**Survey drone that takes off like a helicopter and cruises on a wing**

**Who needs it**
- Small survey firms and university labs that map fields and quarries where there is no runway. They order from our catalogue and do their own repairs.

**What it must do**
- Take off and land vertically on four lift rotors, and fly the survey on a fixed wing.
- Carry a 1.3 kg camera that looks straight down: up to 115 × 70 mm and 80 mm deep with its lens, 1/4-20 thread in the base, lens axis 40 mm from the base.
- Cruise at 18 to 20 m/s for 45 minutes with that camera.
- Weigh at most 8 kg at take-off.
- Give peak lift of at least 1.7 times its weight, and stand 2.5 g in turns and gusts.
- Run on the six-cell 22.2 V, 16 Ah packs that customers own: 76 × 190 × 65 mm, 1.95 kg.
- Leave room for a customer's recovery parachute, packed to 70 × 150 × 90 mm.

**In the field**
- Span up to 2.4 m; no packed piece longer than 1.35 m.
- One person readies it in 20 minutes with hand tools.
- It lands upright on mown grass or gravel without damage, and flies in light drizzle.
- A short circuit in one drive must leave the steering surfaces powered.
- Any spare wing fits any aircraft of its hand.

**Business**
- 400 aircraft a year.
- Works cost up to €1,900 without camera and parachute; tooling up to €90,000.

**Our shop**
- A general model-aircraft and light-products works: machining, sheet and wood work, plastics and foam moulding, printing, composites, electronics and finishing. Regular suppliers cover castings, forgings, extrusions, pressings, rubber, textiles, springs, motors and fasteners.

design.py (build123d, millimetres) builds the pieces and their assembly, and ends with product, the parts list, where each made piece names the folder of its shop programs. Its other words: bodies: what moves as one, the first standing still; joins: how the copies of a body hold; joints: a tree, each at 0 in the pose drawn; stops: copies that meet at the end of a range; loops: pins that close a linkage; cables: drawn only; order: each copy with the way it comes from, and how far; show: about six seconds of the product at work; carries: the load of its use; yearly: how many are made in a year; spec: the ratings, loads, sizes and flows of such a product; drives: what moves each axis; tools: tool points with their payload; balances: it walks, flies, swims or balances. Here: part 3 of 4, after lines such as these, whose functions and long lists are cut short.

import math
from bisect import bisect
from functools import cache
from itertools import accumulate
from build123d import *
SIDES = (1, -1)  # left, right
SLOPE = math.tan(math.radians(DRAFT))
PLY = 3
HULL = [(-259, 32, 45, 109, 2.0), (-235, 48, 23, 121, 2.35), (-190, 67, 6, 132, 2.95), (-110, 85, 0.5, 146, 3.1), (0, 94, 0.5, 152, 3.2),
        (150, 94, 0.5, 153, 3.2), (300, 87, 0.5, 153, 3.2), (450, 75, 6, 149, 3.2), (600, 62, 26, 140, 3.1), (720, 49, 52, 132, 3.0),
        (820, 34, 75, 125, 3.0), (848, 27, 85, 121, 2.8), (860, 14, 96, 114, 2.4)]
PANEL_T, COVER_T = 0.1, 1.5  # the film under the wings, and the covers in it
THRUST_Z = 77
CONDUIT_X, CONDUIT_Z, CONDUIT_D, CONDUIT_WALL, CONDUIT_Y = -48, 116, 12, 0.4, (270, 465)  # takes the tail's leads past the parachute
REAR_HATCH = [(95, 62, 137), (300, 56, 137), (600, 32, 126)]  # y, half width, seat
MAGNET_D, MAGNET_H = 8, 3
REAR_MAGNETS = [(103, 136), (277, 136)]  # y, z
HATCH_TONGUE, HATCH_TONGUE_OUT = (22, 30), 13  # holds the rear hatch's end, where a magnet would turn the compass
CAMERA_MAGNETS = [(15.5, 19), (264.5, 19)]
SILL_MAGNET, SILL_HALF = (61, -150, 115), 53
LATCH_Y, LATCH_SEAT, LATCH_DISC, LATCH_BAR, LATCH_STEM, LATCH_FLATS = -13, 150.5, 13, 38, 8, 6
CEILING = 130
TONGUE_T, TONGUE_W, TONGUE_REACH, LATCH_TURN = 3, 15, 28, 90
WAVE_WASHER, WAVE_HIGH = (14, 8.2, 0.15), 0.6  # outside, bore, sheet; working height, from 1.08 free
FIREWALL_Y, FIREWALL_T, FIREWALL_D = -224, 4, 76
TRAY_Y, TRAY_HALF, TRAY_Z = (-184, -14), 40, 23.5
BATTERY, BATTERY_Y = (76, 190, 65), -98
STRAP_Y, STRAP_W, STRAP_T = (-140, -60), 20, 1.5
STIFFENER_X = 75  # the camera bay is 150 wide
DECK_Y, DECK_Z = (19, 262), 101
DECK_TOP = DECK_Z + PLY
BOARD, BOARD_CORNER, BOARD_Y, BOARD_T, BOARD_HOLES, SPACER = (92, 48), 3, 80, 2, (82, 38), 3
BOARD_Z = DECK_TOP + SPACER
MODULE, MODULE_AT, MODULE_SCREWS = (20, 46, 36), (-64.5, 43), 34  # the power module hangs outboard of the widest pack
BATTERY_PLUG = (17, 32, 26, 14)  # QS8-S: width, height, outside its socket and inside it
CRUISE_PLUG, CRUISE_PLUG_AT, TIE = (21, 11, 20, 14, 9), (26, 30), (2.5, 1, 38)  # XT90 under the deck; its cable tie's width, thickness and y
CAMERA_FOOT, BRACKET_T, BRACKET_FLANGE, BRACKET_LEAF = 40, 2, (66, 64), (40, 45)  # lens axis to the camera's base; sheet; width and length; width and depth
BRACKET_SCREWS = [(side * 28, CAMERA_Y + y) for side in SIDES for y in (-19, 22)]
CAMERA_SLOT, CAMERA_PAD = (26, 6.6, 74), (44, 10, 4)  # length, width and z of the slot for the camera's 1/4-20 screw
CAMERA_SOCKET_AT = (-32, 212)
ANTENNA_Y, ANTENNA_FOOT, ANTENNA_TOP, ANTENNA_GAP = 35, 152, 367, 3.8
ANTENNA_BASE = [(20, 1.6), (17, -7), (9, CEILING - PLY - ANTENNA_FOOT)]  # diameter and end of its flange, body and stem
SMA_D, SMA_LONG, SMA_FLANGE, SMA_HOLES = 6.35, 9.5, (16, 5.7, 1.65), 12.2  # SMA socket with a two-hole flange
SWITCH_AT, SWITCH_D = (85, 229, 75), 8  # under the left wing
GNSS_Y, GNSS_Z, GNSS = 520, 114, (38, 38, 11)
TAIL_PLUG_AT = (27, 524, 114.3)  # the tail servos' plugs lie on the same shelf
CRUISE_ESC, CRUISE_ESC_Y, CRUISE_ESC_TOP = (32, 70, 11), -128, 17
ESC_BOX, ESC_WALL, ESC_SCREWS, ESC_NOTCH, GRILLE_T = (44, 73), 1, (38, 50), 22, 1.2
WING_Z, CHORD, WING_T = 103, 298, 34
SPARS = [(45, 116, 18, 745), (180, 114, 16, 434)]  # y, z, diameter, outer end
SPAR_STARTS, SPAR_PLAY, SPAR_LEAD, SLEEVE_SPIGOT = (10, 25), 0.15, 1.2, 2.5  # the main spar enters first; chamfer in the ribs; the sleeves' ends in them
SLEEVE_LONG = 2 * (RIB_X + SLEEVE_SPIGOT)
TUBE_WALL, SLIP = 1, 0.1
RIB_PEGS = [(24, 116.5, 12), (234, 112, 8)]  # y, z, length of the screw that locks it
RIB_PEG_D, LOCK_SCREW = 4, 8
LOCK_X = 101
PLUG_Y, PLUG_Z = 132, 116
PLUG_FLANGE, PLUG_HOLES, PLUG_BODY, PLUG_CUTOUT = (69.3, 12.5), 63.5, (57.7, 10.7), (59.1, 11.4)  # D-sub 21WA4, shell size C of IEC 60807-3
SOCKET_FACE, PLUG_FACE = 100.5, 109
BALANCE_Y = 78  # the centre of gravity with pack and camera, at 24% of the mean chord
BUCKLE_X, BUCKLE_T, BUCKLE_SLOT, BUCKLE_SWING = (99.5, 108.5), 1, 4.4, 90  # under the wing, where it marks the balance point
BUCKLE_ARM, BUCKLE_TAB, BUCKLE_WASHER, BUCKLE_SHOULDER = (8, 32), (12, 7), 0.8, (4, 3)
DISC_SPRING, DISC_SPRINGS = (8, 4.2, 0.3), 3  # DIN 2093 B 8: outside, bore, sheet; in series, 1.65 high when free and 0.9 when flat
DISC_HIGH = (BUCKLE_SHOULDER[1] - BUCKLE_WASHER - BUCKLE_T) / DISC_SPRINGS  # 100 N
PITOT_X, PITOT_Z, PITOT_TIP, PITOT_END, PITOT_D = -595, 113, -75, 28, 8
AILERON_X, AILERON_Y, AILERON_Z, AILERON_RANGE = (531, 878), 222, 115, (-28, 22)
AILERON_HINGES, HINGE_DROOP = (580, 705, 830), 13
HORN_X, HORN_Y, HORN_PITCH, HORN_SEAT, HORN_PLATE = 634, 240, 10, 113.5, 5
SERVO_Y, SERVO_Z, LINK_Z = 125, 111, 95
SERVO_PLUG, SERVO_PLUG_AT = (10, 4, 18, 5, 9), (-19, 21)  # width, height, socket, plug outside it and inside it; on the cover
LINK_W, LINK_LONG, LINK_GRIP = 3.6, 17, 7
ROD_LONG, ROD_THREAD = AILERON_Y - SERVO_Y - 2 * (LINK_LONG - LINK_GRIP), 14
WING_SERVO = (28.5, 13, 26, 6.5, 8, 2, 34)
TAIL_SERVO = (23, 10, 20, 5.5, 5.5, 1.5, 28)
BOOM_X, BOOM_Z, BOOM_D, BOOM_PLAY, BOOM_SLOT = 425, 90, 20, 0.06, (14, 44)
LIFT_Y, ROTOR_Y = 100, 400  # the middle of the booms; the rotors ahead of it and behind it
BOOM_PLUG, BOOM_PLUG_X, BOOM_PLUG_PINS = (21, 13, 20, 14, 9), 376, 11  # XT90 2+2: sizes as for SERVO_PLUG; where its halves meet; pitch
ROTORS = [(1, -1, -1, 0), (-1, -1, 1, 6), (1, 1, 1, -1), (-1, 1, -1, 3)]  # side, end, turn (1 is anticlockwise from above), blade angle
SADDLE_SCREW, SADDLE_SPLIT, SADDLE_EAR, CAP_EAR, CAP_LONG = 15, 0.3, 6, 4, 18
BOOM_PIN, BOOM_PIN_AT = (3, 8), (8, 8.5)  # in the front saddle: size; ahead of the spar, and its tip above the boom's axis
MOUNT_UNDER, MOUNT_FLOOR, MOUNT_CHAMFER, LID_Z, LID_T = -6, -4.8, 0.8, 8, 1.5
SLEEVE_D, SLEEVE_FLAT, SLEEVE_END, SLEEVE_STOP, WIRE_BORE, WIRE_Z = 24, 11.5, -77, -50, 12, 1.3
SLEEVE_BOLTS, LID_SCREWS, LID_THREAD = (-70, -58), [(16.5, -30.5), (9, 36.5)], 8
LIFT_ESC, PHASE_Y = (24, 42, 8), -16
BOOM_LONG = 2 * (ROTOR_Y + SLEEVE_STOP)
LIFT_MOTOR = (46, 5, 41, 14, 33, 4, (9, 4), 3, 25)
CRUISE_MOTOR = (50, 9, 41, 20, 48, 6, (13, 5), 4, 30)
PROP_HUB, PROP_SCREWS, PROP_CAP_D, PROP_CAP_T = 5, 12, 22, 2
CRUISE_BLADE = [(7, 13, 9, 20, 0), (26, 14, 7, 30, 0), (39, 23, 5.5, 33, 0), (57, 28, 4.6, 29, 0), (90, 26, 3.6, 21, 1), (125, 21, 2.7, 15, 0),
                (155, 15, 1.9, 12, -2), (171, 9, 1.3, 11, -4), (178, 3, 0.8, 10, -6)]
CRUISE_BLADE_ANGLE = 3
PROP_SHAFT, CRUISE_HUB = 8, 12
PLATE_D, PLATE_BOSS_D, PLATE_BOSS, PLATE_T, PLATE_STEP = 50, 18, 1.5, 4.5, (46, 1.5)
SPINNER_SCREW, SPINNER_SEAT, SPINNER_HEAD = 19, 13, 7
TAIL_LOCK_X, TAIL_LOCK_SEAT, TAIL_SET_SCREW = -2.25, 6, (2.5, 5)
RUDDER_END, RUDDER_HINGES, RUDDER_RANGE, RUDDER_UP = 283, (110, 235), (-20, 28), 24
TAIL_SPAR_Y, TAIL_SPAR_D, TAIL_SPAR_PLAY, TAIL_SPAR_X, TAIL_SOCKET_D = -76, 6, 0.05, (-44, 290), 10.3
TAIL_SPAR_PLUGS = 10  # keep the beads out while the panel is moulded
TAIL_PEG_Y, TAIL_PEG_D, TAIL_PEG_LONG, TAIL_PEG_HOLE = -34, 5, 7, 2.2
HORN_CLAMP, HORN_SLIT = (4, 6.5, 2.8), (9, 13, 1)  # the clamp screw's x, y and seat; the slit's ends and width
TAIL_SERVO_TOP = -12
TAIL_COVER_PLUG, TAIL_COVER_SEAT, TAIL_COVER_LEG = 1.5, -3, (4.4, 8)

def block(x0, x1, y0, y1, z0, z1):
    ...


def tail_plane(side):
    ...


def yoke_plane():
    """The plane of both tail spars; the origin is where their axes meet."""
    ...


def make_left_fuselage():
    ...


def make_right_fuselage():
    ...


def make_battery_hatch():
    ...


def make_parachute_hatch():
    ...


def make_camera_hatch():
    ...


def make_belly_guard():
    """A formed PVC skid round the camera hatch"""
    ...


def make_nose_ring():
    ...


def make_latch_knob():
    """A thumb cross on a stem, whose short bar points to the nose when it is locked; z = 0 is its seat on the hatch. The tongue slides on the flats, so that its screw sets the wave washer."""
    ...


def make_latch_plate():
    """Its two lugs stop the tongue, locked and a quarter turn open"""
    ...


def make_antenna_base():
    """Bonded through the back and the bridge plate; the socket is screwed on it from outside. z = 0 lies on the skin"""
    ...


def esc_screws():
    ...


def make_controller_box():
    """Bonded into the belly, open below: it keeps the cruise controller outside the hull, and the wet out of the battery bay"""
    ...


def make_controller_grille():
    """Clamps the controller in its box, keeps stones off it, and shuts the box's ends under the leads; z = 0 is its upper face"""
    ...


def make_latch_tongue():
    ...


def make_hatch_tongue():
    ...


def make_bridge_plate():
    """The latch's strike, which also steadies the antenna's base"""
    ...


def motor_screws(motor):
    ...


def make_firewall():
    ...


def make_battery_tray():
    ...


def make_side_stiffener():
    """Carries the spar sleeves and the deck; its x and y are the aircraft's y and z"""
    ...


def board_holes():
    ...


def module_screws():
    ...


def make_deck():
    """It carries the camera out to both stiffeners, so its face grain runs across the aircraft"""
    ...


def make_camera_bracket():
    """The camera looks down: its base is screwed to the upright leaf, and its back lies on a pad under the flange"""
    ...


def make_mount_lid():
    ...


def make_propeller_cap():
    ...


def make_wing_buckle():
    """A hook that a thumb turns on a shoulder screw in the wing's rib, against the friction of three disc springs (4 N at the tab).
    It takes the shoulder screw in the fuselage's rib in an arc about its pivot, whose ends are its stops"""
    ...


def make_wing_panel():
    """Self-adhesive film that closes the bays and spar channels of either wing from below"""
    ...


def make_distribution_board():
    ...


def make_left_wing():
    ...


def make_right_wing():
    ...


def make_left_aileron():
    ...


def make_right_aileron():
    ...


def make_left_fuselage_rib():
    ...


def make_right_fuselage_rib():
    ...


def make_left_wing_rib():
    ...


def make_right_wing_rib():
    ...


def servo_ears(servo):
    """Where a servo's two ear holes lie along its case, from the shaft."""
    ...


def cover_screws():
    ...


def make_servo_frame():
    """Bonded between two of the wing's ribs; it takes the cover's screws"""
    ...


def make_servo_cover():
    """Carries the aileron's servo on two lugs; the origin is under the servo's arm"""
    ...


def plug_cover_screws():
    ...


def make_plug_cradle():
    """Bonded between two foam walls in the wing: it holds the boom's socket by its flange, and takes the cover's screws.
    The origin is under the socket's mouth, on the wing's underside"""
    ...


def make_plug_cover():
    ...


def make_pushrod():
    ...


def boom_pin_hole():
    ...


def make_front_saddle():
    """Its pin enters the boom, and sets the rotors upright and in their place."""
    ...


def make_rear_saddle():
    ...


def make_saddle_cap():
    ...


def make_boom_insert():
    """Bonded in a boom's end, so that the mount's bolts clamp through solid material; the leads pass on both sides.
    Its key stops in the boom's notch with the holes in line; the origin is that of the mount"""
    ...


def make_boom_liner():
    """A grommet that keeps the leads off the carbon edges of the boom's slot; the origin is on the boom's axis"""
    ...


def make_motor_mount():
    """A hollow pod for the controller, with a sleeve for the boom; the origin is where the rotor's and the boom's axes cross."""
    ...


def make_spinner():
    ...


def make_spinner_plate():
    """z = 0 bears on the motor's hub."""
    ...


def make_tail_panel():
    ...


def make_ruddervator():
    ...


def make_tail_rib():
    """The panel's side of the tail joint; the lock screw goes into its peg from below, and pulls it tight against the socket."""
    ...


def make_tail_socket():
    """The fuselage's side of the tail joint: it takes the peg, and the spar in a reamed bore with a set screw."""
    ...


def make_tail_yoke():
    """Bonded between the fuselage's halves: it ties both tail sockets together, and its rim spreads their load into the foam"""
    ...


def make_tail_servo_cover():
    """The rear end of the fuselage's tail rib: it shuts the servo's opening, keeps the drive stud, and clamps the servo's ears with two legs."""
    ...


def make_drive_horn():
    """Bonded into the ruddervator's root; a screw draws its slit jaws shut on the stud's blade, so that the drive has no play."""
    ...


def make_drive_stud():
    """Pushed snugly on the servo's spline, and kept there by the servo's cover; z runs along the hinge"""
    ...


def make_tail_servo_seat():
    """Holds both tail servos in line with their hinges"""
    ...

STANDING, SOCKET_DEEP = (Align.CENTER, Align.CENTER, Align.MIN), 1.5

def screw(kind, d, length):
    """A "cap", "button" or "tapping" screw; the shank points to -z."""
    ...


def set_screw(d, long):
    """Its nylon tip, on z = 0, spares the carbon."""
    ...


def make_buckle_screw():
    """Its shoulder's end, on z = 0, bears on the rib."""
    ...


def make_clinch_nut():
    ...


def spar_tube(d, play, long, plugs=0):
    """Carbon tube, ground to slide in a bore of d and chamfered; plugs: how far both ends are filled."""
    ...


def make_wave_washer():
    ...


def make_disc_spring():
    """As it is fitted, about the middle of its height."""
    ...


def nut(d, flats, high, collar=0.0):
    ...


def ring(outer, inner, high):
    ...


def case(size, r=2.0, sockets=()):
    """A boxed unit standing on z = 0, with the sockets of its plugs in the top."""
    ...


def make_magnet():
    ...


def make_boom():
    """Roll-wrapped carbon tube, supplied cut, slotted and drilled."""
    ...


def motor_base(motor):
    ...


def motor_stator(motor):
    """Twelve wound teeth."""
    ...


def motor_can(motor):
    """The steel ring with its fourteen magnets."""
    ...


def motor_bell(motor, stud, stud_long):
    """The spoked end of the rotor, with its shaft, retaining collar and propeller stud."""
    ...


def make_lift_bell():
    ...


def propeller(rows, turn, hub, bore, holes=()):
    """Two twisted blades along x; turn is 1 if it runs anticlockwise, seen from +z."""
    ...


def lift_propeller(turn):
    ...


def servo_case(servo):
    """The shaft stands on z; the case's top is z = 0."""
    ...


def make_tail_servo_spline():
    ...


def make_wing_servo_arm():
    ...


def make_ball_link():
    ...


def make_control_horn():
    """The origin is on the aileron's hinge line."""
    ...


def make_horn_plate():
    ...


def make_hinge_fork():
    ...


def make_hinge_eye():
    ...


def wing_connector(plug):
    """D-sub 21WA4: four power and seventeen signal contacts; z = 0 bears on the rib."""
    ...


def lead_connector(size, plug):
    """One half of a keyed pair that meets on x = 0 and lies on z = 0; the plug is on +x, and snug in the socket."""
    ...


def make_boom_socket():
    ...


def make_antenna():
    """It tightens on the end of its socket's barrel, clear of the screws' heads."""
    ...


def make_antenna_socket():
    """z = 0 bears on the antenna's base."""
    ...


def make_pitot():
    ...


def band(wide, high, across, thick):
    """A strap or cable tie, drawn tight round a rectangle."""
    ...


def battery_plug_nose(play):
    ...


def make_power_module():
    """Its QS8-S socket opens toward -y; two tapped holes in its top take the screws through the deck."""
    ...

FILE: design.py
def make_battery_plug():
    wide, high, grip, _ = BATTERY_PLUG
    with BuildPart() as part:
        add(block(-wide / 2, wide / 2, -MODULE[1] / 2 - grip, -MODULE[1] / 2, 0, high))
        fillet(part.edges().filter_by(Axis.Y), 3)
        add(battery_plug_nose(0))
    return part.part


def make_arming_switch():
    with BuildPart() as part:
        add(case((14, 14, 8)))
        Cylinder(SWITCH_D / 2, 16, align=STANDING)
    return part.part


# ---------------------------------------------------------------- Places

def aim(at, way):
    """Stands a piece's z along way."""
    return Plane(at, z_dir=way).location


def rolled(size, angle):
    """Turns a keyed pair of connectors about the axis along which they mate."""
    return Pos(0, 0, size[1] / 2) * Rot(angle, 0, 0) * Pos(0, 0, -size[1] / 2)


FLIP = Rot(180, 0, 0)
ALONG_X, ALONG_Y = Plane.YZ.location, Plane.XZ.location  # z along +x; z along -y
NOSE = Pos(0, FIREWALL_Y, THRUST_Z) * ALONG_Y
NOSE_HUB = NOSE * Pos(0, 0, CRUISE_MOTOR[4]) * Rot(0, 0, CRUISE_BLADE_ANGLE)
SPINNER = NOSE_HUB * Pos(0, 0, PLATE_BOSS + PLATE_T - PLATE_STEP[1])
CRUISE_SEAT = PLATE_BOSS + PLATE_T
MOUNTS = [Pos(side * BOOM_X, LIFT_Y + end * ROTOR_Y, BOOM_Z) * Rot(0, 0, 90 - 90 * end) for side, end, _, _ in ROTORS]
MOTORS = [mount * Pos(0, 0, LID_Z + LID_T) for mount in MOUNTS]
BELLS = [motor * Rot(0, 0, 90 + angle) for motor, (*_, angle) in zip(MOTORS, ROTORS)]
HUBS = [bell * Pos(0, 0, LIFT_MOTOR[4]) for bell in BELLS]
SADDLES = [Pos(side * BOOM_X, y, BOOM_Z) * ALONG_Y for side in SIDES for y, *_ in SPARS]
COVERS = [Pos(side * HORN_X, SERVO_Y, WING_Z) * Rot(0, 0, 90 - 90 * side) for side in SIDES]
WING_SERVOS = [cover * Pos(-5, 0, SERVO_Z - WING_Z) * ALONG_X for cover in COVERS]
TAILS = [tail_plane(side).location for side in SIDES]
TAIL_SERVOS = [tail * Pos(TAIL_SERVO_TOP, 0, 0) * ALONG_X for tail in TAILS]
AILERON_PINS = [Pos(side * x, AILERON_Y, AILERON_Z) for side in SIDES for x in AILERON_HINGES]
RUDDERS = [tail * Rot(side * RUDDER_UP, 0, 0) for tail, side in zip(TAILS, SIDES)]
FIN_PINS, RUDDER_PINS = ([place * Pos(x, 0, 0) for place in places for x in RUDDER_HINGES] for places in (TAILS, RUDDERS))
LINK_X = HORN_X + 1.1 + LINK_W / 2
LINK_PINS = [(side, y) for side in SIDES for y in (SERVO_Y, AILERON_Y)]
SOCKETS = [Plane((side * SOCKET_FACE, PLUG_Y, PLUG_Z), (0, side, 0), (side, 0, 0)).location for side in SIDES]
PLUGS = [Plane((side * PLUG_FACE, PLUG_Y, PLUG_Z), (0, -side, 0), (-side, 0, 0)).location for side in SIDES]
HATCH_MAGNETS = [(side * SILL_MAGNET[0], *SILL_MAGNET[1:], 1) for side in SIDES] + [(0, y, z, 1) for y, z in REAR_MAGNETS] + [(0, y, z, -1) for y, z in CAMERA_MAGNETS]
LATCH = Pos(0, LATCH_Y, CEILING - PLY)
TONGUE = LATCH * Pos(0, 0, -WAVE_HIGH - TONGUE_T)
CRADLES = [Pos(side * BOOM_PLUG_X, PLUG_Y, WING_Z) * Rot(0, 0, 90 - 90 * side) for side in SIDES]
# Minus lies at the chamfer of each key: the left boom's pair and the right aileron's lie upside down for it
BOOM_PLUGS = [cradle * Pos(0, 0, COVER_T) * rolled(BOOM_PLUG, 90 + 90 * side) for cradle, side in zip(CRADLES, SIDES)]
SERVO_PLUGS = [cover * Pos(*SERVO_PLUG_AT, COVER_T) * Rot(0, 0, 180) * rolled(SERVO_PLUG, 90 - 90 * side) for cover, side in zip(COVERS, SIDES)]
SERVO_PLUGS += [Pos(side * TAIL_PLUG_AT[0], *TAIL_PLUG_AT[1:]) * Rot(0, 0, 90) for side in SIDES]
BUCKLE_SCREWS = [Pos(side * x, BALANCE_Y, WING_Z) * FLIP for side in SIDES for x in BUCKLE_X]
HORN_CLAMPS = [rudder * Pos(*HORN_CLAMP[:2]) * Rot(90 - 90 * side, 0, 0) for rudder, side in zip(RUDDERS, SIDES)]
SMA = Pos(0, ANTENNA_Y, ANTENNA_FOOT + ANTENNA_BASE[0][1])
ESC_MOUTH = Pos(0, CRUISE_ESC_Y, CRUISE_ESC_TOP - CRUISE_ESC[2])
CRUISE_PLUGS = Pos(*CRUISE_PLUG_AT, DECK_Z - CRUISE_PLUG[1]) * Rot(0, 0, -90)
HATCH_END = Pos(0, REAR_HATCH[-1][0], REAR_HATCH[-1][2] - REAR_HATCH[-1][1] * SLOPE) * Rot(-2, 0, 0)  # under the rear hatch, on the slope of its seat
# On the deck, but for the monitor under it and the sensor in the right wing
AUTOPILOT, AUTOPILOT_AT, PAD_T = (44, 58, 16), (0, 138), 3
REGULATOR, REGULATOR_AT = (55, 33, 13), (-42, 214)
RADIO, RADIO_AT = (28, 45, 11), (44, 222)
RECEIVER, RECEIVER_AT = (34, 22, 8), (-42, 247)
MONITOR, MONITOR_AT = (24, 28, 7), (60, 34, DECK_Z)
SENSOR, SENSOR_AT = (20, 18, 7), (PITOT_X - 8, 70.5, WING_Z)


if __name__ == "__main__":
    button = {length: screw("button", 3, length) for length in (6, 8, 10, 12, 30)}
    tapping, small_screw, small_nut, lock_nut = screw("tapping", 2.2, 6.5), screw("cap", 2, 8), nut(2, 4, 1.6), nut(3, 5.5, 2.4, 1.6)
    bearing_seats = lambda motor: (1.5, motor[4] - 8.5 - motor[6][1])
    bearing = lambda motor: ring(motor[6][0], motor[5] + 0.04, motor[6][1])
    sleeve = lambda y, z, d, _: Pos(-SLEEVE_LONG / 2, y, z) * ALONG_X * ring(d + 2 * TUBE_WALL, d, SLEEVE_LONG)
    at = lambda places, piece: [place * piece for place in places]
    assembly = Compound(children=[
        Location() * make_right_fuselage(),  # Right fuselage-1
        Location() * make_left_fuselage(),  # Left fuselage-1
        Location() * make_battery_hatch(),  # Battery hatch-1
        Location() * make_parachute_hatch(),  # Parachute hatch-1
        HATCH_END * Pos(0, HATCH_TONGUE_OUT - HATCH_TONGUE[1] / 2, -PLY) * make_hatch_tongue(),  # Hatch tongue-1
        Location() * make_camera_hatch(),  # Camera hatch-1
        Location() * make_belly_guard(),  # Belly guard-1
        Pos(0, HULL[0][0], THRUST_Z) * ALONG_Y * make_nose_ring(),  # Nose ring-1
        *at([Pos(x, y, z - MAGNET_H * (up > 0)) for x, y, z, up in HATCH_MAGNETS], make_magnet()),  # Seat magnet
        *at([Pos(x, y, z - MAGNET_H * (up < 0)) for x, y, z, up in HATCH_MAGNETS], make_magnet()),  # Hatch magnet
        Pos(0, LATCH_Y, LATCH_SEAT) * make_latch_knob(),  # Latch knob-1
        LATCH * make_latch_plate(),  # Latch plate-1
        LATCH * Pos(0, 0, -WAVE_HIGH) * make_wave_washer(),  # Latch spring-1
        TONGUE * make_latch_tongue(),  # Latch tongue-1
        TONGUE * Pos(0, 0, -0.8) * ring(9, 3.2, 0.8),  # Latch washer-1
        TONGUE * Pos(0, 0, -0.8) * FLIP * screw("tapping", 2.9, 9.5),  # Latch screw-1
        Pos(0, ANTENNA_Y, CEILING - PLY) * make_bridge_plate(),  # Bridge plate-1
        Pos(0, ANTENNA_Y, ANTENNA_FOOT) * make_antenna_base(),  # Antenna base-1
        SMA * make_antenna_socket(),  # Antenna socket-1
        *at([SMA * Pos(k * SMA_HOLES / 2, 0, SMA_FLANGE[2]) for k in SIDES], tapping),  # Antenna screw
        SMA * Pos(0, 0, ANTENNA_GAP) * make_antenna(),  # Antenna-1
        Pos(0, 0, TRAY_Z) * make_battery_tray(),  # Battery tray-1
        Pos(0, BATTERY_Y, TRAY_Z + PLY) * case(BATTERY, 4),  # Battery-1
        *at([Pos(0, y, TRAY_Z + (BATTERY[2] + PLY) / 2) * ALONG_Y for y in STRAP_Y], band(BATTERY[0], BATTERY[2] + PLY, STRAP_W, STRAP_T)),  # Battery strap
        *at([Pos(x, 0, 0) * ALONG_X for x in (STIFFENER_X, -STIFFENER_X - PLY)], make_side_stiffener()),  # Side stiffener
        sleeve(*SPARS[0]),  # Front sleeve-1
        sleeve(*SPARS[1]),  # Rear sleeve-1
        Pos(CONDUIT_X, CONDUIT_Y[1], CONDUIT_Z) * ALONG_Y * ring(CONDUIT_D, CONDUIT_D - 2 * CONDUIT_WALL, CONDUIT_Y[1] - CONDUIT_Y[0]),  # Conduit-1
        Pos(0, 0, DECK_Z) * make_deck(),  # Deck-1
        Pos(0, BOARD_Y, BOARD_Z) * make_distribution_board(),  # Distribution board-1
        *at([Pos(0, BOARD_Y, DECK_TOP) * hole for hole in board_holes()], ring(6, 3.2, SPACER)),  # Board spacer
        *at([Pos(0, BOARD_Y, DECK_Z) * hole * FLIP for hole in board_holes()], button[10]),  # Board screw
        *at([Pos(0, BOARD_Y, BOARD_Z + BOARD_T) * hole for hole in board_holes()], make_clinch_nut()),  # Board nut
        Pos(0, 0, DECK_Z - BRACKET_T) * make_camera_bracket(),  # Camera bracket-1
        *at([Pos(x, y, DECK_Z - BRACKET_T) * FLIP for x, y in BRACKET_SCREWS], make_clinch_nut()),  # Bracket nut
        *at([Pos(x, y, DECK_TOP) for x, y in BRACKET_SCREWS], button[8]),  # Bracket screw
        Pos(0, BRACKET_SCREWS[0][1], DECK_Z - BRACKET_T) * FLIP * case(CAMERA_PAD),  # Camera pad-1
        Pos(*CAMERA_SOCKET_AT, DECK_Z) * Rot(0, 180, 0) * lead_connector(SERVO_PLUG, False),  # Camera socket-1
        Pos(*AUTOPILOT_AT, DECK_TOP) * case((*AUTOPILOT[:2], PAD_T)),  # Damping pad-1
        Pos(*AUTOPILOT_AT, DECK_TOP + PAD_T) * case(AUTOPILOT, 3, [(x, y, 12) for x in (-11, 11) for y in (-10, 0, 10)] + [(0, 20, 22)]),  # Autopilot-1
        Pos(*REGULATOR_AT, DECK_TOP) * case(REGULATOR),  # Servo regulator-1
        Pos(*RADIO_AT, DECK_TOP) * case(RADIO, 2, [(0, 14, 10)]),  # Telemetry radio-1
        Pos(*RECEIVER_AT, DECK_TOP) * case(RECEIVER, 2, [(-6, 0, 9)]),  # Receiver-1
        Pos(*SWITCH_AT) * ALONG_X * Pos(0, 0, -8) * make_arming_switch(),  # Arming switch-1
        Pos(*MODULE_AT, DECK_Z - MODULE[2]) * make_power_module(),  # Power module-1
        *at([Pos(x, y, DECK_TOP) for x, y in module_screws()], button[8]),  # Module screw
        Pos(*MODULE_AT, DECK_Z - MODULE[2]) * make_battery_plug(),  # Battery plug-1
        Pos(*MONITOR_AT) * FLIP * case(MONITOR),  # Cell monitor-1
        Pos(0, GNSS_Y, GNSS_Z) * case(GNSS, 4),  # Satellite receiver-1
        # Cruise drive
        NOSE * Pos(0, 0, -FIREWALL_T) * make_firewall(),  # Firewall-1
        NOSE * motor_base(CRUISE_MOTOR),  # Cruise motor base-1
        NOSE * motor_stator(CRUISE_MOTOR),  # Cruise motor stator-1
        *at([NOSE * Pos(0, 0, z) for z in bearing_seats(CRUISE_MOTOR)], bearing(CRUISE_MOTOR)),  # Cruise motor bearing
        NOSE * motor_can(CRUISE_MOTOR),  # Cruise motor can-1
        NOSE * motor_bell(CRUISE_MOTOR, PROP_SHAFT, 29),  # Cruise motor bell-1
        *at([NOSE * Pos(0, 0, -FIREWALL_T - 0.8) * hole for hole in motor_screws(CRUISE_MOTOR)], ring(9, 4.3, 0.8)),  # Firewall washer
        *at([NOSE * Pos(0, 0, -FIREWALL_T - 0.8) * hole * FLIP for hole in motor_screws(CRUISE_MOTOR)], screw("cap", 4, 12)),  # Firewall screw
        ESC_MOUTH * make_controller_box(),  # Controller box-1
        Pos(0, CRUISE_ESC_Y, CRUISE_ESC_TOP) * FLIP * case(CRUISE_ESC),  # Cruise controller-1
        ESC_MOUTH * make_controller_grille(),  # Controller grille-1
        *at([ESC_MOUTH * Pos(0, 0, -GRILLE_T) * hole * FLIP for hole in esc_screws()], tapping),  # Grille screw
        CRUISE_PLUGS * lead_connector(CRUISE_PLUG, False),  # Cruise socket-1
        CRUISE_PLUGS * lead_connector(CRUISE_PLUG, True),  # Cruise plug-1
        Pos(CRUISE_PLUG_AT[0], TIE[2], DECK_Z + (PLY - CRUISE_PLUG[1]) / 2) * ALONG_Y * band(CRUISE_PLUG[0], CRUISE_PLUG[1] + PLY, *TIE[:2]),  # Socket tie-1
        NOSE_HUB * make_spinner_plate(),  # Spinner plate-1
        NOSE_HUB * Pos(0, 0, CRUISE_SEAT) * propeller(CRUISE_BLADE, 1, CRUISE_HUB, PROP_SHAFT + 0.1),  # Cruise propeller-1
        NOSE_HUB * Pos(0, 0, CRUISE_SEAT + CRUISE_HUB) * ring(16, 8.4, 1.6),  # Propeller washer-1
        NOSE_HUB * Pos(0, 0, CRUISE_SEAT + CRUISE_HUB + 1.6) * nut(PROP_SHAFT, 13, 6.8, 2.4),  # Propeller nut-1
        SPINNER * make_spinner(),  # Spinner-1
        *at([SPINNER * Pos(0, k * SPINNER_SCREW, SPINNER_SEAT) for k in SIDES], screw("cap", 2.5, 16)),  # Spinner screw
        # Wing joint
        Location() * make_left_fuselage_rib(),  # Left fuselage rib-1
        Location() * make_right_fuselage_rib(),  # Right fuselage rib-1
        Location() * make_left_wing_rib(),  # Left wing rib-1
        Location() * make_right_wing_rib(),  # Right wing rib-1
        *at(SOCKETS, wing_connector(False)),  # Wing socket
        *at(PLUGS, wing_connector(True)),  # Wing plug
        *at([place * Pos(k * PLUG_HOLES / 2, 0, 1) for place in SOCKETS + PLUGS for k in SIDES], tapping),  # Connector screw
        *at([Pos(side * LOCK_X, y, z + (d - SPAR_PLAY) / 2) for side in SIDES for y, z, d, _ in SPARS], set_screw(3, LOCK_SCREW)),  # Spar screw
        *at([Pos(side * LOCK_X, RIB_PEGS[0][0], RIB_PEGS[0][1] + RIB_PEG_D / 2 + RIB_PEGS[0][2]) for side in SIDES], button[RIB_PEGS[0][2]]),  # Front peg screw
        *at([Pos(side * LOCK_X, RIB_PEGS[1][0], RIB_PEGS[1][1] + RIB_PEG_D / 2 + RIB_PEGS[1][2]) for side in SIDES], button[RIB_PEGS[1][2]]),  # Rear peg screw
        *at(BUCKLE_SCREWS[1::2], ring(9, 4.3, BUCKLE_WASHER)),  # Buckle washer
        *at([Pos(side * BUCKLE_X[1], BALANCE_Y, WING_Z - BUCKLE_WASHER - BUCKLE_T) * Rot(0, 0, 90 - 90 * side) for side in SIDES], make_wing_buckle()),  # Wing buckle
        *at([pivot * Pos(0, 0, BUCKLE_WASHER + BUCKLE_T + (k + 0.5) * DISC_HIGH) * Rot(180 * k, 0, 0) for pivot in BUCKLE_SCREWS[1::2] for k in range(DISC_SPRINGS)], make_disc_spring()),  # Buckle spring
        *at(BUCKLE_SCREWS, make_buckle_screw()),  # Buckle screw
        # Wings
        Location() * make_left_wing(),  # Left wing-1
        Location() * make_right_wing(),  # Right wing-1
        *at([aim((side * SPAR_STARTS[0], *SPARS[0][:2]), (side, 0, 0)) for side in SIDES], spar_tube(SPARS[0][2], SPAR_PLAY, SPARS[0][3] - SPAR_STARTS[0])),  # Main spar
        *at([aim((side * SPAR_STARTS[1], *SPARS[1][:2]), (side, 0, 0)) for side in SIDES], spar_tube(SPARS[1][2], SPAR_PLAY, SPARS[1][3] - SPAR_STARTS[1])),  # Rear spar
        *at([Pos(0, 0, WING_Z - PANEL_T * (side > 0)) * Rot(0, 90 - 90 * side, 0) for side in SIDES], make_wing_panel()),  # Wing panel
        Pos(PITOT_X, PITOT_END, PITOT_Z) * ALONG_Y * make_pitot(),  # Pitot tube-1
        Pos(*SENSOR_AT) * case(SENSOR),  # Airspeed sensor-1
        Location() * make_left_aileron(),  # Left aileron-1
        Location() * make_right_aileron(),  # Right aileron-1
        *at(AILERON_PINS + FIN_PINS, make_hinge_fork()),  # Hinge fork
        *at([place * Rot(-HINGE_DROOP, 0, 0) for place in AILERON_PINS] + RUDDER_PINS, make_hinge_eye()),  # Hinge eye
        *at([cover * Pos(0, 0, COVER_T) for cover in COVERS], make_servo_frame()),  # Servo frame
        *at(COVERS, make_servo_cover()),  # Servo cover
        *at([cover * Pos(*hole) * FLIP for cover in COVERS for hole in cover_screws()], screw("tapping", 2.2, 9.5)),  # Cover screw
        *at(WING_SERVOS, servo_case(WING_SERVO)),  # Wing servo
        *at(WING_SERVOS, make_wing_servo_arm()),  # Wing servo arm
        *at([place * Pos(x, 0, WING_SERVO[5] - WING_SERVO[4]) for place in WING_SERVOS for x in servo_ears(WING_SERVO)], tapping),  # Servo screw
        *at(SERVO_PLUGS, lead_connector(SERVO_PLUG, False)),  # Servo socket
        *at(SERVO_PLUGS, lead_connector(SERVO_PLUG, True)),  # Servo plug
        *at([Pos(side * HORN_X, AILERON_Y, AILERON_Z) for side in SIDES], make_control_horn()),  # Control horn
        *at([Pos(side * HORN_X, HORN_Y, HORN_SEAT) for side in SIDES], make_horn_plate()),  # Horn plate
        *at([Pos(side * HORN_X + k * HORN_PITCH / 2, HORN_Y, WING_Z - 1.5) * FLIP for side in SIDES for k in SIDES], screw("cap", 2, 16)),  # Horn screw
        *at([Pos(side * LINK_X, AILERON_Y - LINK_LONG + LINK_GRIP, LINK_Z) * ALONG_Y for side in SIDES], make_pushrod()),  # Pushrod
        *at([Pos(side * LINK_X, y, LINK_Z) * Rot(0, 0, 180 * (y == AILERON_Y)) for side, y in LINK_PINS], make_ball_link()),  # Ball link
        *at([Pos(side * LINK_X, y, LINK_Z) * Rot(0, 0, 180 * (y == AILERON_Y)) * aim((0, LINK_LONG, 0), (0, 1, 0)) for side, y in LINK_PINS], small_nut),  # Rod nut
        *at([aim((side * (LINK_X + LINK_W / 2 + 0.1), y, LINK_Z), (side, 0, 0)) for side, y in LINK_PINS], screw("cap", 2, 10)),  # Link screw
        *at([aim((side * (HORN_X - 1), y, LINK_Z), (-side, 0, 0)) for side, y in LINK_PINS], nut(2, 4, 1.6, 0.6)),  # Link nut
        # Booms and lift drives
        *at([Pos(side * BOOM_X, LIFT_Y, BOOM_Z) for side in SIDES], make_boom()),  # Boom
        *at([Pos(side * BOOM_X, PLUG_Y, BOOM_Z) for side in SIDES], make_boom_liner()),  # Boom liner
        *at(MOUNTS, make_boom_insert()),  # Boom insert
        *at(CRADLES, make_plug_cradle()),  # Plug cradle
        *at(BOOM_PLUGS, make_boom_socket()),  # Boom socket
        *at(BOOM_PLUGS, lead_connector(BOOM_PLUG, True)),  # Boom plug

        *at(CRADLES, make_plug_cover()),  # Plug cover
        *at([cradle * Pos(*hole) * FLIP for cradle in CRADLES for hole in plug_cover_screws()], tapping),  # Plug cover screw
        *at(SADDLES[::2], make_front_saddle()),  # Front saddle
        *at([saddle * aim(*boom_pin_hole()[:2]) for saddle in SADDLES[::2]], ring(BOOM_PIN[0], 0.6 * BOOM_PIN[0], BOOM_PIN[1])),  # Boom pin
        *at(SADDLES[1::2], make_rear_saddle()),  # Rear saddle
        *at(SADDLES, make_saddle_cap()),  # Saddle cap
        *at([saddle * aim((k * SADDLE_SCREW, -SADDLE_SPLIT - CAP_EAR, 0), (0, -1, 0)) for saddle in SADDLES for k in SIDES], screw("cap", 3, 10)),  # Saddle screw
        *at(MOUNTS, make_motor_mount()),  # Motor mount
        *at([mount * Pos(0, y, SLEEVE_FLAT) for mount in MOUNTS for y in SLEEVE_BOLTS], button[30]),  # Sleeve bolt
        *at([mount * Pos(0, y, -SLEEVE_FLAT) * FLIP for mount in MOUNTS for y in SLEEVE_BOLTS], lock_nut),  # Sleeve nut
        *at([mount * Pos(0, 2, MOUNT_FLOOR) for mount in MOUNTS], case(LIFT_ESC)),  # Lift controller
        *at([mount * Pos(0, 0, LID_Z) for mount in MOUNTS], make_mount_lid()),  # Mount lid
        *at([motor * Pos(side * x, y, 0) for motor in MOTORS for x, y in LID_SCREWS for side in SIDES], button[6]),  # Lid screw
        *at([mount * Pos(0, 0, LID_Z) * hole * FLIP for mount in MOUNTS for hole in motor_screws(LIFT_MOTOR)], button[6]),  # Motor screw
        *at(MOTORS, motor_base(LIFT_MOTOR)),  # Lift motor base
        *at(MOTORS, motor_stator(LIFT_MOTOR)),  # Lift motor stator
        *at([motor * Pos(0, 0, z) for motor in MOTORS for z in bearing_seats(LIFT_MOTOR)], bearing(LIFT_MOTOR)),  # Lift motor bearing
        *at(BELLS, motor_can(LIFT_MOTOR)),  # Lift motor can
        *at(BELLS, make_lift_bell()),  # Lift motor bell
        *at([hub for hub, rotor in zip(HUBS, ROTORS) if rotor[2] < 0], lift_propeller(-1)),  # Clockwise propeller
        *at([hub for hub, rotor in zip(HUBS, ROTORS) if rotor[2] > 0], lift_propeller(1)),  # Anticlockwise propeller
        *at([hub * Pos(0, 0, PROP_HUB) for hub in HUBS], make_propeller_cap()),  # Propeller cap
        *at([hub * Pos(0, k * PROP_SCREWS / 2, PROP_HUB + PROP_CAP_T) for hub in HUBS for k in SIDES], button[12]),  # Propeller screw
        # Tail
        yoke_plane().location * make_tail_yoke(),  # Tail yoke-1
        Location() * make_tail_servo_seat(),  # Tail servo seat-1
        *at(TAIL_SERVOS, servo_case(TAIL_SERVO)),  # Tail servo
        *at([rudder * Pos(TAIL_SERVO_TOP, 0, 0) * ALONG_X for rudder in RUDDERS], make_tail_servo_spline()),  # Tail servo spline
        *at([rudder * ALONG_X for rudder in RUDDERS], make_drive_stud()),  # Drive stud
        *at(TAILS, make_tail_socket()),  # Tail socket
        *at(TAILS, make_tail_servo_cover()),  # Tail servo cover
        *at([tail * Pos(TAIL_COVER_SEAT, y, 0) * ALONG_X for tail in TAILS for y in servo_ears(TAIL_SERVO)], screw("tapping", 2.2, 19)),  # Tail servo screw
        *at([tail * aim((TAIL_LOCK_X, TAIL_PEG_Y, -side * TAIL_LOCK_SEAT), (0, 0, -side)) for tail, side in zip(TAILS, SIDES)], small_screw),  # Tail lock screw
        *at([tail * aim((TAIL_LOCK_X, TAIL_SPAR_Y, side * (TAIL_SPAR_D - TAIL_SPAR_PLAY) / 2), (0, 0, side)) for tail, side in zip(TAILS, SIDES)], set_screw(*TAIL_SET_SCREW)),  # Tail spar screw
        *at(TAILS, make_tail_rib()),  # Tail rib
        *at([tail * Pos(TAIL_SPAR_X[0], TAIL_SPAR_Y, 0) * ALONG_X for tail in TAILS], spar_tube(TAIL_SPAR_D, TAIL_SPAR_PLAY, TAIL_SPAR_X[1] - TAIL_SPAR_X[0], TAIL_SPAR_PLUGS)),  # Tail spar
        *at(TAILS, make_tail_panel()),  # Tail panel
        *at(RUDDERS, make_ruddervator()),  # Ruddervator
        *at(RUDDERS, make_drive_horn()),  # Drive horn
        *at([clamp * Pos(0, 0, HORN_CLAMP[2]) for clamp in HORN_CLAMPS], small_screw),  # Clamp screw
        *at([clamp * FLIP * Pos(0, 0, HORN_CLAMP[2]) * Rot(0, 0, 30) for clamp in HORN_CLAMPS], small_nut),  # Clamp nut
    ])


# ---------------------------------------------------------------- Product

WHITE, GREY, BLACK = "#f0f0f2 plastic", "#64676b plastic", "black plastic"
UP, DOWN, FORE, AFT, LEFT = [0, 0, 1], [0, 0, -1], [0, -1, 0], [0, 1, 0], [1, 0, 0]
HANDS = list(zip((1, 2), SIDES, ("Left", "Right")))
ROTOR_NAMES = ["front left rotor", "front right rotor", "rear left rotor", "rear right rotor"]
LIFT_PROPELLERS = ["Clockwise propeller-1", "Anticlockwise propeller-1", "Anticlockwise propeller-2", "Clockwise propeller-2"]


def copies(name, each, group=1):
    """The copies of a piece that belong to one wing, rotor or tail panel."""
    return [f"{name}-{each * (group - 1) + k + 1}" for k in range(each)]


def made(folder, material, finish, **more):
    return {"folder": folder, "material": material, "finish": finish, **more}


def bought(name, material, finish, grams, **more):
    return {"bought": name, "material": material, "finish": finish, "grams": grams, **more}


def standard(name, finish="stainless steel"):
    return {"bought": name, "finish": finish}


def thread(d, pitch, start, end, male=False):
    return {"male": male, "d": d, "pitch": pitch, "from": list(start), "to": list(end)}


def carbon(d, long, more=""):
    grams = math.pi * (d - TUBE_WALL) * TUBE_WALL * long * 0.00155
    return bought(f"carbon fibre tube {d} x {d - 2 * TUBE_WALL} x {long}{more}", "carbon fibre", "#1d1d1f plastic", round(grams, 1))


def outrunner(prefix, name, motor, pitch, grams, bell_threads):
    holes = [thread(motor[7], pitch, hole.position, hole.position + Vector(0, 0, motor[1])) for hole in motor_screws(motor)]
    return {f"{prefix} motor base": bought(name, "aluminium 7075", "black anodised", grams[0], threads=holes),
            f"{prefix} motor stator": bought(name, "copper on silicon steel", "copper", grams[1]),
            f"{prefix} motor bearing": bought(name, "bearing steel", "steel", grams[2]),
            f"{prefix} motor can": bought(name, "steel with neodymium magnets", "black paint", grams[3]),
            f"{prefix} motor bell": bought(name, "aluminium and steel", "polished aluminium", grams[4], threads=bell_threads)}


WING_SERVO_NAME = "digital servo 17 g, metal gears, 5 V, 0.41 N m, 0.15 s per 60 deg"
TAIL_SERVO_NAME = "digital servo 12 g, metal gears, 5 V, 0.31 N m, 0.15 s per 60 deg"
HINGE_NAME = "nylon hinge point 2.5 mm with steel pin"
pieces = {
    "Left fuselage": made("left_fuselage", "foam", WHITE), "Right fuselage": made("right_fuselage", "foam", WHITE),
    "Battery hatch": made("battery_hatch", "foam", WHITE), "Parachute hatch": made("parachute_hatch", "foam", WHITE),
    "Camera hatch": made("camera_hatch", "foam", WHITE),
    "Left wing": made("left_wing", "foam", WHITE), "Right wing": made("right_wing", "foam", WHITE),
    "Left aileron": made("left_aileron", "foam", WHITE), "Right aileron": made("right_aileron", "foam", WHITE),
    "Tail panel": made("tail_panel", "foam", WHITE), "Ruddervator": made("ruddervator", "foam", WHITE),
    "Wing panel": made("wing_panel", "PET", WHITE),
    "Belly guard": made("belly_guard", "PVC", WHITE), "Nose ring": made("nose_ring", "ABS", BLACK),
    "Latch knob": made("latch_knob", "PA12", "#dcdddf plastic"), "Latch plate": made("latch_plate", "PA12", GREY), "Latch tongue": made("latch_tongue", "acetal (POM)", BLACK),
    **{name: made(name.lower().replace(" ", "_"), "plywood", "plywood")
       for name in ("Hatch tongue", "Bridge plate", "Battery tray", "Side stiffener", "Deck", "Firewall")},
    "Distribution board": made("distribution_board", "FR4", "green"), "Camera bracket": made("camera_bracket", "aluminium 5052-H32", "aluminium"),
    **{name: made(name.lower().replace(" ", "_"), "PA12", WHITE) for name in ("Antenna base", "Controller box", "Controller grille", "Plug cradle", "Plug cover", "Tail yoke")},
    "Spinner": made("spinner", "ABS", "#2f7fc4 plastic"), "Spinner plate": made("spinner_plate", "aluminium 6061-T6", "aluminium"),
    **{f"{hand} {kind} rib": made(f"{hand.lower()}_{kind}_rib", "PA6-GF30", GREY) for _, _, hand in HANDS for kind in ("fuselage", "wing")},
    "Wing buckle": made("wing_buckle", "stainless steel 304", "stainless steel"),
    "Servo cover": made("servo_cover", "PA12", WHITE), "Servo frame": made("servo_frame", "PA12", WHITE),
    "Pushrod": made("pushrod", "stainless steel 304", "stainless steel",
                    threads=[thread(2, 0.4, (0, 0, 0), (0, 0, ROD_THREAD), True), thread(2, 0.4, (0, 0, ROD_LONG), (0, 0, ROD_LONG - ROD_THREAD), True)]),
    **{name: made(name.lower().replace(" ", "_"), "aluminium 6061-T6", "black anodised")
       for name in ("Front saddle", "Rear saddle", "Saddle cap", "Motor mount", "Mount lid")},
    "Boom insert": made("boom_insert", "PA12", BLACK), "Boom liner": made("boom_liner", "PA12", BLACK),
    "Propeller cap": made("propeller_cap", "aluminium 6061-T6", "polished aluminium"),
    "Tail servo seat": made("tail_servo_seat", "PA12", GREY), "Drive stud": made("drive_stud", "aluminium 7075-T6", "aluminium"),
    "Tail servo cover": made("tail_servo_cover", "PA12", GREY),
    "Tail socket": made("tail_socket", "PA6-GF30", GREY), "Tail rib": made("tail_rib", "PA6-GF30", GREY), "Drive horn": made("drive_horn", "PA12", GREY),

    **outrunner("Lift", "brushless outrunner motor 4114, 420 KV, 22.2 V, 39 A, shaft 4", LIFT_MOTOR, 0.5, (22, 92, 1, 42, 19),
                [thread(3, 0.5, (0, k * PROP_SCREWS / 2, LIFT_MOTOR[4]), (0, k * PROP_SCREWS / 2, LIFT_MOTOR[4] - 6)) for k in SIDES]),
    **outrunner("Cruise", "brushless outrunner motor 4120, 430 KV, 22.2 V, 75 A, shaft M8", CRUISE_MOTOR, 0.7, (42, 135, 3, 82, 42),
                [thread(PROP_SHAFT, 1.25, (0, 0, CRUISE_MOTOR[4] + 14), (0, 0, CRUISE_MOTOR[4] + 29), True)]),
    "Lift controller": bought("brushless speed controller 6S 22.2 V 40 A", "circuit board in a sleeve", BLACK, 40),
    "Cruise controller": bought("brushless speed controller 6S 22.2 V 80 A, with bullet sockets for the motor", "circuit board on aluminium", "black anodised", 85),
    "Clockwise propeller": bought("carbon propeller 15 x 5.5 inch, clockwise", "carbon fibre", "#55575a plastic", 28),
    "Anticlockwise propeller": bought("carbon propeller 15 x 5.5 inch, anticlockwise", "carbon fibre", "#55575a plastic", 28),
    "Cruise propeller": bought("tractor propeller 14 x 8 inch, anticlockwise from the front, bore 8", "glass-filled nylon", "#1d1d1f plastic", 42),
    "Wing servo": bought(WING_SERVO_NAME, "nylon", BLACK, 16),
    "Wing servo arm": bought(WING_SERVO_NAME, "nylon on brass", WHITE, 1, threads=[thread(2, 0.4, (0, LINK_Z - SERVO_Z, 6), (0, LINK_Z - SERVO_Z, 4))]),
    "Tail servo": bought(TAIL_SERVO_NAME, "nylon", BLACK, 11.4), "Tail servo spline": bought(TAIL_SERVO_NAME, "steel", "steel", 0.6),
    "Hinge fork": bought(HINGE_NAME, "nylon", WHITE, 0.2), "Hinge eye": bought(HINGE_NAME, "nylon", WHITE, 0.15),
    "Control horn": bought("nylon control horn 20 mm", "nylon", WHITE, 0.9, threads=[thread(2, 0.4, (-1, 0, LINK_Z - AILERON_Z), (1, 0, LINK_Z - AILERON_Z))]),
    "Horn plate": bought("back plate of a control horn, M2", "nylon", "#d4d4d6 plastic", 0.4,
                         threads=[thread(2, 0.4, (k * HORN_PITCH / 2, 0, 0), (k * HORN_PITCH / 2, 0, HORN_PLATE)) for k in SIDES]),
    "Ball link": bought("nylon ball link M2", "nylon", BLACK, 0.6, threads=[thread(2, 0.4, (0, LINK_LONG, 0), (0, LINK_LONG - LINK_GRIP - 3, 0))]),
    "Boom": carbon(BOOM_D, BOOM_LONG, ", drilled"), "Tail spar": carbon(TAIL_SPAR_D, TAIL_SPAR_X[1] - TAIL_SPAR_X[0], ", ground, both ends plugged"),
    **{name: carbon(d, end - start, ", plies at 0 and 45 degrees, ground") for name, (_, _, d, end), start in zip(("Main spar", "Rear spar"), SPARS, SPAR_STARTS)},
    "Front sleeve": carbon(SPARS[0][2] + 2 * TUBE_WALL, SLEEVE_LONG), "Rear sleeve": carbon(SPARS[1][2] + 2 * TUBE_WALL, SLEEVE_LONG),
    "Conduit": bought(f"PET tube {CONDUIT_D} x {CONDUIT_WALL} x {CONDUIT_Y[1] - CONDUIT_Y[0]}", "PET", "clear", 3.9),
    **{f"Wing {half}": bought(f"D-sub 21WA4 {half}, four snap-in 40 A contacts and 17 of 5 A", "plated steel and PBT", "zinc steel", 20) for half in ("socket", "plug")},
    "Boom socket": bought("XT90 2+2 panel socket, 45 A, 90 A peak, with two signal contacts", "nylon and brass", "yellow plastic", 7.5),
    "Boom plug": bought("XT90 2+2 plug, 45 A, 90 A peak, with two signal contacts", "nylon and brass", "yellow plastic", 7.5),
    **{f"Cruise {half}": bought(f"XT90 {half}, 45 A, 90 A peak", "nylon and brass", "yellow plastic", 7) for half in ("socket", "plug")},
    "Socket tie": bought("nylon tie, 2.5 wide, 80 N", "nylon", BLACK, 0.3),
    "Camera socket": bought("camera lead socket, four contacts, 3 A", "nylon and brass", BLACK, 0.6),
    "Camera pad": bought("self-adhesive damping pad 44 x 10 x 4", "foam", BLACK, 0.4),
    **{f"Servo {half}": bought(f"servo lead {half}, three contacts, 3 A", "nylon and brass", BLACK, 0.6) for half in ("socket", "plug")},
    "Battery": bought("lithium polymer battery pack 6S 22.2 V 16 Ah 15C, with balance lead", "pouch cells in a sleeve", "#30343a plastic", 1950),
    "Cell monitor": bought("cell monitor for a 6S balance lead, with thermistor, 5 V", "circuit board in a sleeve", BLACK, 7),
    "Battery strap": bought("hook-and-loop strap 20 x 330", "fabric", BLACK, 6),
    "Battery plug": bought("QS8-S anti-spark plug, 150 A, 300 A peak", "nylon and brass", BLACK, 22),
    "Power module": bought("power module with QS8-S socket: current sensor 300 A, regulator 5 V 3 A", "circuit board in a case", BLACK, 48,
                           threads=[thread(3, 0.5, (0, k * MODULE_SCREWS / 2, MODULE[2]), (0, k * MODULE_SCREWS / 2, MODULE[2] - 6)) for k in SIDES]),
    "Autopilot": bought("autopilot 5 V with gyros, accelerometers and barometer, 14 outputs", "circuit board in a case", "#3a3c40 plastic", 45),
    "Damping pad": bought("self-adhesive damping pad 44 x 58 x 3", "foam", BLACK, 2),
    "Servo regulator": bought("switching regulator 22.2 V to 5 V 10 A", "circuit board on aluminium", "black anodised", 36),
    "Telemetry radio": bought("telemetry radio 5 V 0.5 W", "circuit board in a case", BLACK, 22),
    "Receiver": bought("radio control receiver 2.4 GHz 5 V", "circuit board in a case", BLACK, 9),
    "Satellite receiver": bought("satellite receiver with compass 5 V", "circuit board in a case", BLACK, 21),
    "Arming switch": bought("arming switch, push button 5 V", "plastic", "red plastic", 3),
    "Airspeed sensor": bought("digital differential pressure sensor 5 V, CAN bus", "circuit board in a case", BLACK, 4),
    "Pitot tube": bought("pitot-static tube 8 x 103", "aluminium", "aluminium", 7),
    "Antenna": bought("rod antenna 900 MHz, SMA", "plastic on wire", BLACK, 20, threads=[thread(SMA_D, 0.706, (0, 0, 0), (0, 0, SMA_LONG - ANTENNA_GAP))]),
    "Antenna socket": bought("SMA socket with a two-hole flange", "brass", "brass", 3, threads=[thread(SMA_D, 0.706, (0, 0, 3), (0, 0, SMA_LONG), True)]),
    "Latch washer": bought("large washer M3, 3.2 x 9 x 0.8", "stainless steel", "stainless steel", 0.35),
    "Latch spring": bought("wave spring washer 8 x 14 x 0.15, for 8 mm shaft, 25 N", "spring steel", "bright steel", 0.12, flexible=True),
    "Spar screw": bought("set screw with nylon tip M3 x 8, socket 1.5", "steel, 45H", "black steel", 0.28, threads=[thread(3, 0.5, (0, 0, 0.75), (0, 0, LOCK_SCREW), True)]),
    "Tail spar screw": bought("set screw with nylon tip M2.5 x 5, socket 1.3", "steel, 45H", "black steel", 0.12,
                              threads=[thread(TAIL_SET_SCREW[0], 0.45, (0, 0, TAIL_SET_SCREW[0] / 4), (0, 0, TAIL_SET_SCREW[1]), True)]),
    "Buckle spring": bought("disc spring DIN 2093 B 8, 8 x 4.2 x 0.3, 0.55 free, 118 N", "stainless spring steel", "stainless steel", 0.09),
    "Buckle screw": bought("shoulder screw 4 x 3, M3, low head", "stainless steel", "stainless steel", 1.2, threads=[thread(3, 0.5, (0, 0, 0), (0, 0, -6), True)]),
    "Boom pin": bought("slotted spring pin ISO 8752 3 x 8", "stainless spring steel", "stainless steel", 0.3),
    "Board spacer": bought("round spacer M3 x 3, bore 3.2, outside 6, nylon", "nylon", WHITE, 0.1),
    "Seat magnet": standard("MAGNET 8x3", "nickel"), "Hatch magnet": standard("MAGNET 8x3", "nickel"),
    "Latch screw": standard("TAPPING 2.9x9.5"), "Cover screw": standard("TAPPING 2.2x9.5"), "Tail servo screw": standard("TAPPING 2.2x19"),
    **{f"{name} screw": standard("TAPPING 2.2x6.5") for name in ("Connector", "Servo", "Antenna", "Grille", "Plug cover")},
    # Screws that go into metal and have no lock nut are set with thread lock
    "Board screw": standard("ISO7380 M3x10"), "Propeller screw": standard("ISO7380 M3x12"), "Front peg screw": standard("ISO7380 M3x12"),
    **{f"{name} screw": standard("ISO7380 M3x8") for name in ("Rear peg", "Bracket", "Module")},
    "Motor screw": standard("ISO7380 M3x6"), "Lid screw": standard("ISO7380 M3x6"), "Sleeve bolt": standard("ISO7380 M3x30", "blackened steel"),
    "Board nut": standard("CLINCH M3"),  # the broaching kind, for laminate
    "Bracket nut": standard("CLINCH M3"), "Buckle washer": standard("ISO7089 M4"),
    "Sleeve nut": standard("ISO10511 M3", "blackened steel"), "Link nut": standard("ISO10511 M2"),
    "Rod nut": standard("ISO4032 M2"), "Clamp nut": standard("ISO4032 M2"),
    "Firewall screw": standard("ISO4762 M4x12"), "Firewall washer": standard("ISO7089 M4"),
    "Propeller washer": standard("ISO7089 M8"), "Propeller nut": standard("ISO7040 M8"),
    "Spinner screw": standard("ISO4762 M2.5x16", "blackened steel"), "Saddle screw": standard("ISO4762 M3x10"),
    "Horn screw": standard("ISO4762 M2x16"), "Link screw": standard("ISO4762 M2x10"),
    "Tail lock screw": standard("ISO4762 M2x8", "blackened steel"), "Clamp screw": standard("ISO4762 M2x8"),
}


def put(what, way=None, travel=40):
    what = [what] if isinstance(what, str) else what
    return {"put": what, "from": list(way), "travel": travel} if way else {"put": what}


def group(name, *steps):
    return {"group": name, "steps": list(steps)}


def motor_parts(prefix, n):
    return [f"{prefix} motor {part}-{n}" for part in ("base", "stator", "can", "bell")] + copies(f"{prefix} motor bearing", 2, n)


def hinge(n):
    return [f"Hinge fork-{n}", f"Hinge eye-{n}"]


def glued(first, *others):
    return [[first, other, "glue"] for other in others]


DECK_UNITS = ["Damping pad-1", "Servo regulator-1", "Telemetry radio-1", "Receiver-1"]
bodies = {
    "frame": ["Right fuselage-1"],
    "latch": ["Latch knob-1", "Latch spring-1", "Latch tongue-1", "Latch washer-1", "Latch screw-1"],
    "cruise propeller": ["Cruise motor bell-1", "Cruise motor can-1", "Spinner plate-1", "Cruise propeller-1", "Propeller washer-1", "Propeller nut-1",
                         "Spinner-1", *copies("Spinner screw", 2)]}
joints = [
    {"name": "latch", "type": "hinge", "on": "frame", "moves": "latch", "at": [0, LATCH_Y, LATCH_SEAT], "axis": UP, "range": [0, LATCH_TURN], "holds_by": ["Latch spring-1", "Latch plate-1"]},
    {"name": "cruise propeller", "type": "hinge", "on": "frame", "moves": "cruise propeller", "at": list(NOSE_HUB.position), "axis": FORE}]  # its drag tightens the right-hand nut
stops = [{"joint": "latch", "at": angle, "between": ["Latch tongue-1", "Latch plate-1"]} for angle in (0, LATCH_TURN)]
drives = [{"joint": "cruise propeller", "by": ["Cruise motor stator-1", "Cruise motor can-1"], "rated": 0.9, "peak": 1.65, "speed": 54000}]
loops = []
joins = [
    *glued("Right fuselage-1", "Left fuselage-1", "Firewall-1", "Battery tray-1", "Bridge plate-1", "Side stiffener-2", "Front sleeve-1", "Rear sleeve-1", "Conduit-1",
           "Tail yoke-1", "Tail servo seat-1", "Satellite receiver-1", "Controller box-1", "Antenna base-1", "Nose ring-1", "Belly guard-1", *copies("Seat magnet", 6)[1:]),
    *glued("Left fuselage-1", "Firewall-1", "Battery tray-1", "Bridge plate-1", "Side stiffener-1", "Front sleeve-1", "Rear sleeve-1", "Tail yoke-1", "Controller box-1",
           "Seat magnet-1", "Arming switch-1"),
    *glued("Deck-1", *copies("Side stiffener", 2), *DECK_UNITS, "Cell monitor-1", "Camera socket-1", *copies("Board spacer", 4)),
    *glued("Damping pad-1", "Autopilot-1"), *glued("Camera bracket-1", "Camera pad-1"), *glued("Bridge plate-1", "Antenna base-1"),
    *([sheet, pressed, "press"] for sheet, kind in (("Distribution board-1", "Board nut"), ("Camera bracket-1", "Bracket nut")) for pressed in copies(kind, 4)),
    *glued("Battery hatch-1", "Latch plate-1", *copies("Hatch magnet", 2)),
    *glued("Parachute hatch-1", "Hatch tongue-1", *copies("Hatch magnet", 2, 2)), *glued("Camera hatch-1", *copies("Hatch magnet", 2, 3)),
    *([f"Seat magnet-{n}", f"Hatch magnet-{n}", "magnet"] for n in range(1, 7)),
    *([strap, held, "tie"] for strap in copies("Battery strap", 2) for held in ("Battery-1", "Battery tray-1")),
    ["Socket tie-1", "Cruise socket-1", "tie"], ["Socket tie-1", "Deck-1", "linked"],
    ["Battery plug-1", "Power module-1", "press"], ["Cruise plug-1", "Cruise socket-1", "press"]]
# The board comes with its leads and sockets soldered on; the wing sockets' contacts snap into their shells from behind
order = [
    put("Right fuselage-1"),
    group("centre frame", put("Deck-1"), put(copies("Board spacer", 4), UP),
          group("board", put("Distribution board-1"), put(copies("Board nut", 4), UP)), put("@board", UP), put(copies("Board screw", 4), DOWN),
          group("camera bracket", put("Camera bracket-1"), put([*copies("Bracket nut", 4), "Camera pad-1"], DOWN)),
          put(["Power module-1", "Cell monitor-1", "Camera socket-1", "Cruise socket-1"], DOWN), put("@camera bracket", DOWN),
          put(copies("Bracket screw", 4) + copies("Module screw", 2), UP), {"put": ["Socket tie-1"], "in_place": "tied"},
          put(DECK_UNITS, UP), put("Autopilot-1", UP), put("Side stiffener-1", LEFT), put("Side stiffener-2", [-1, 0, 0])),
    put("@centre frame", LEFT, 120),
    group("cruise drive", put("Firewall-1"), put(motor_parts("Cruise", 1), FORE), put(copies("Firewall washer", 4), AFT), put(copies("Firewall screw", 4), AFT)),
    put("@cruise drive", LEFT, 60), put("Battery tray-1", LEFT, 60),
    put(["Conduit-1", "Tail yoke-1", "Tail servo seat-1"], LEFT, 70), put(copies("Seat magnet", 6)[2:], LEFT),
    put("Left fuselage-1", LEFT, 140), put(["Front sleeve-1", "Rear sleeve-1"], LEFT, 200),
    {"put": ["Arming switch-1"], "path": [[-40, 0, 0], [0, 0, -100]]}, {"put": ["Bridge plate-1"], "path": [[0, -70, 0], [0, 0, 60]]},
    put(["Satellite receiver-1", *copies("Seat magnet", 2), "Antenna base-1"], UP), put("Antenna socket-1", UP), put(copies("Antenna screw", 2), UP),
    put("Nose ring-1", FORE, 60), put(["Belly guard-1", "Controller box-1"], DOWN),
    *(put(what, DOWN) for what in ("Cruise controller-1", "Controller grille-1", copies("Grille screw", 4))),
    {"put": ["Cruise plug-1"], "path": [[0, -75, 0], [0, 0, 80]]}]

for n, (name, (side, end, turn, _), hub) in enumerate(zip(ROTOR_NAMES, ROTORS, HUBS), 1):
    bodies[name] = [f"Lift motor bell-{n}", f"Lift motor can-{n}", LIFT_PROPELLERS[n - 1], f"Propeller cap-{n}", *copies("Propeller screw", 2, n)]
    joints.append({"name": name, "type": "hinge", "on": "frame", "moves": name, "at": list(hub.position), "axis": [0, 0, turn]})
    drives.append({"joint": name, "by": [f"Lift motor stator-{n}", f"Lift motor can-{n}"], "rated": 0.4, "peak": 0.85, "speed": 55900})
    joins += glued(f"Motor mount-{n}", f"Lift controller-{n}")  # by thermal tape
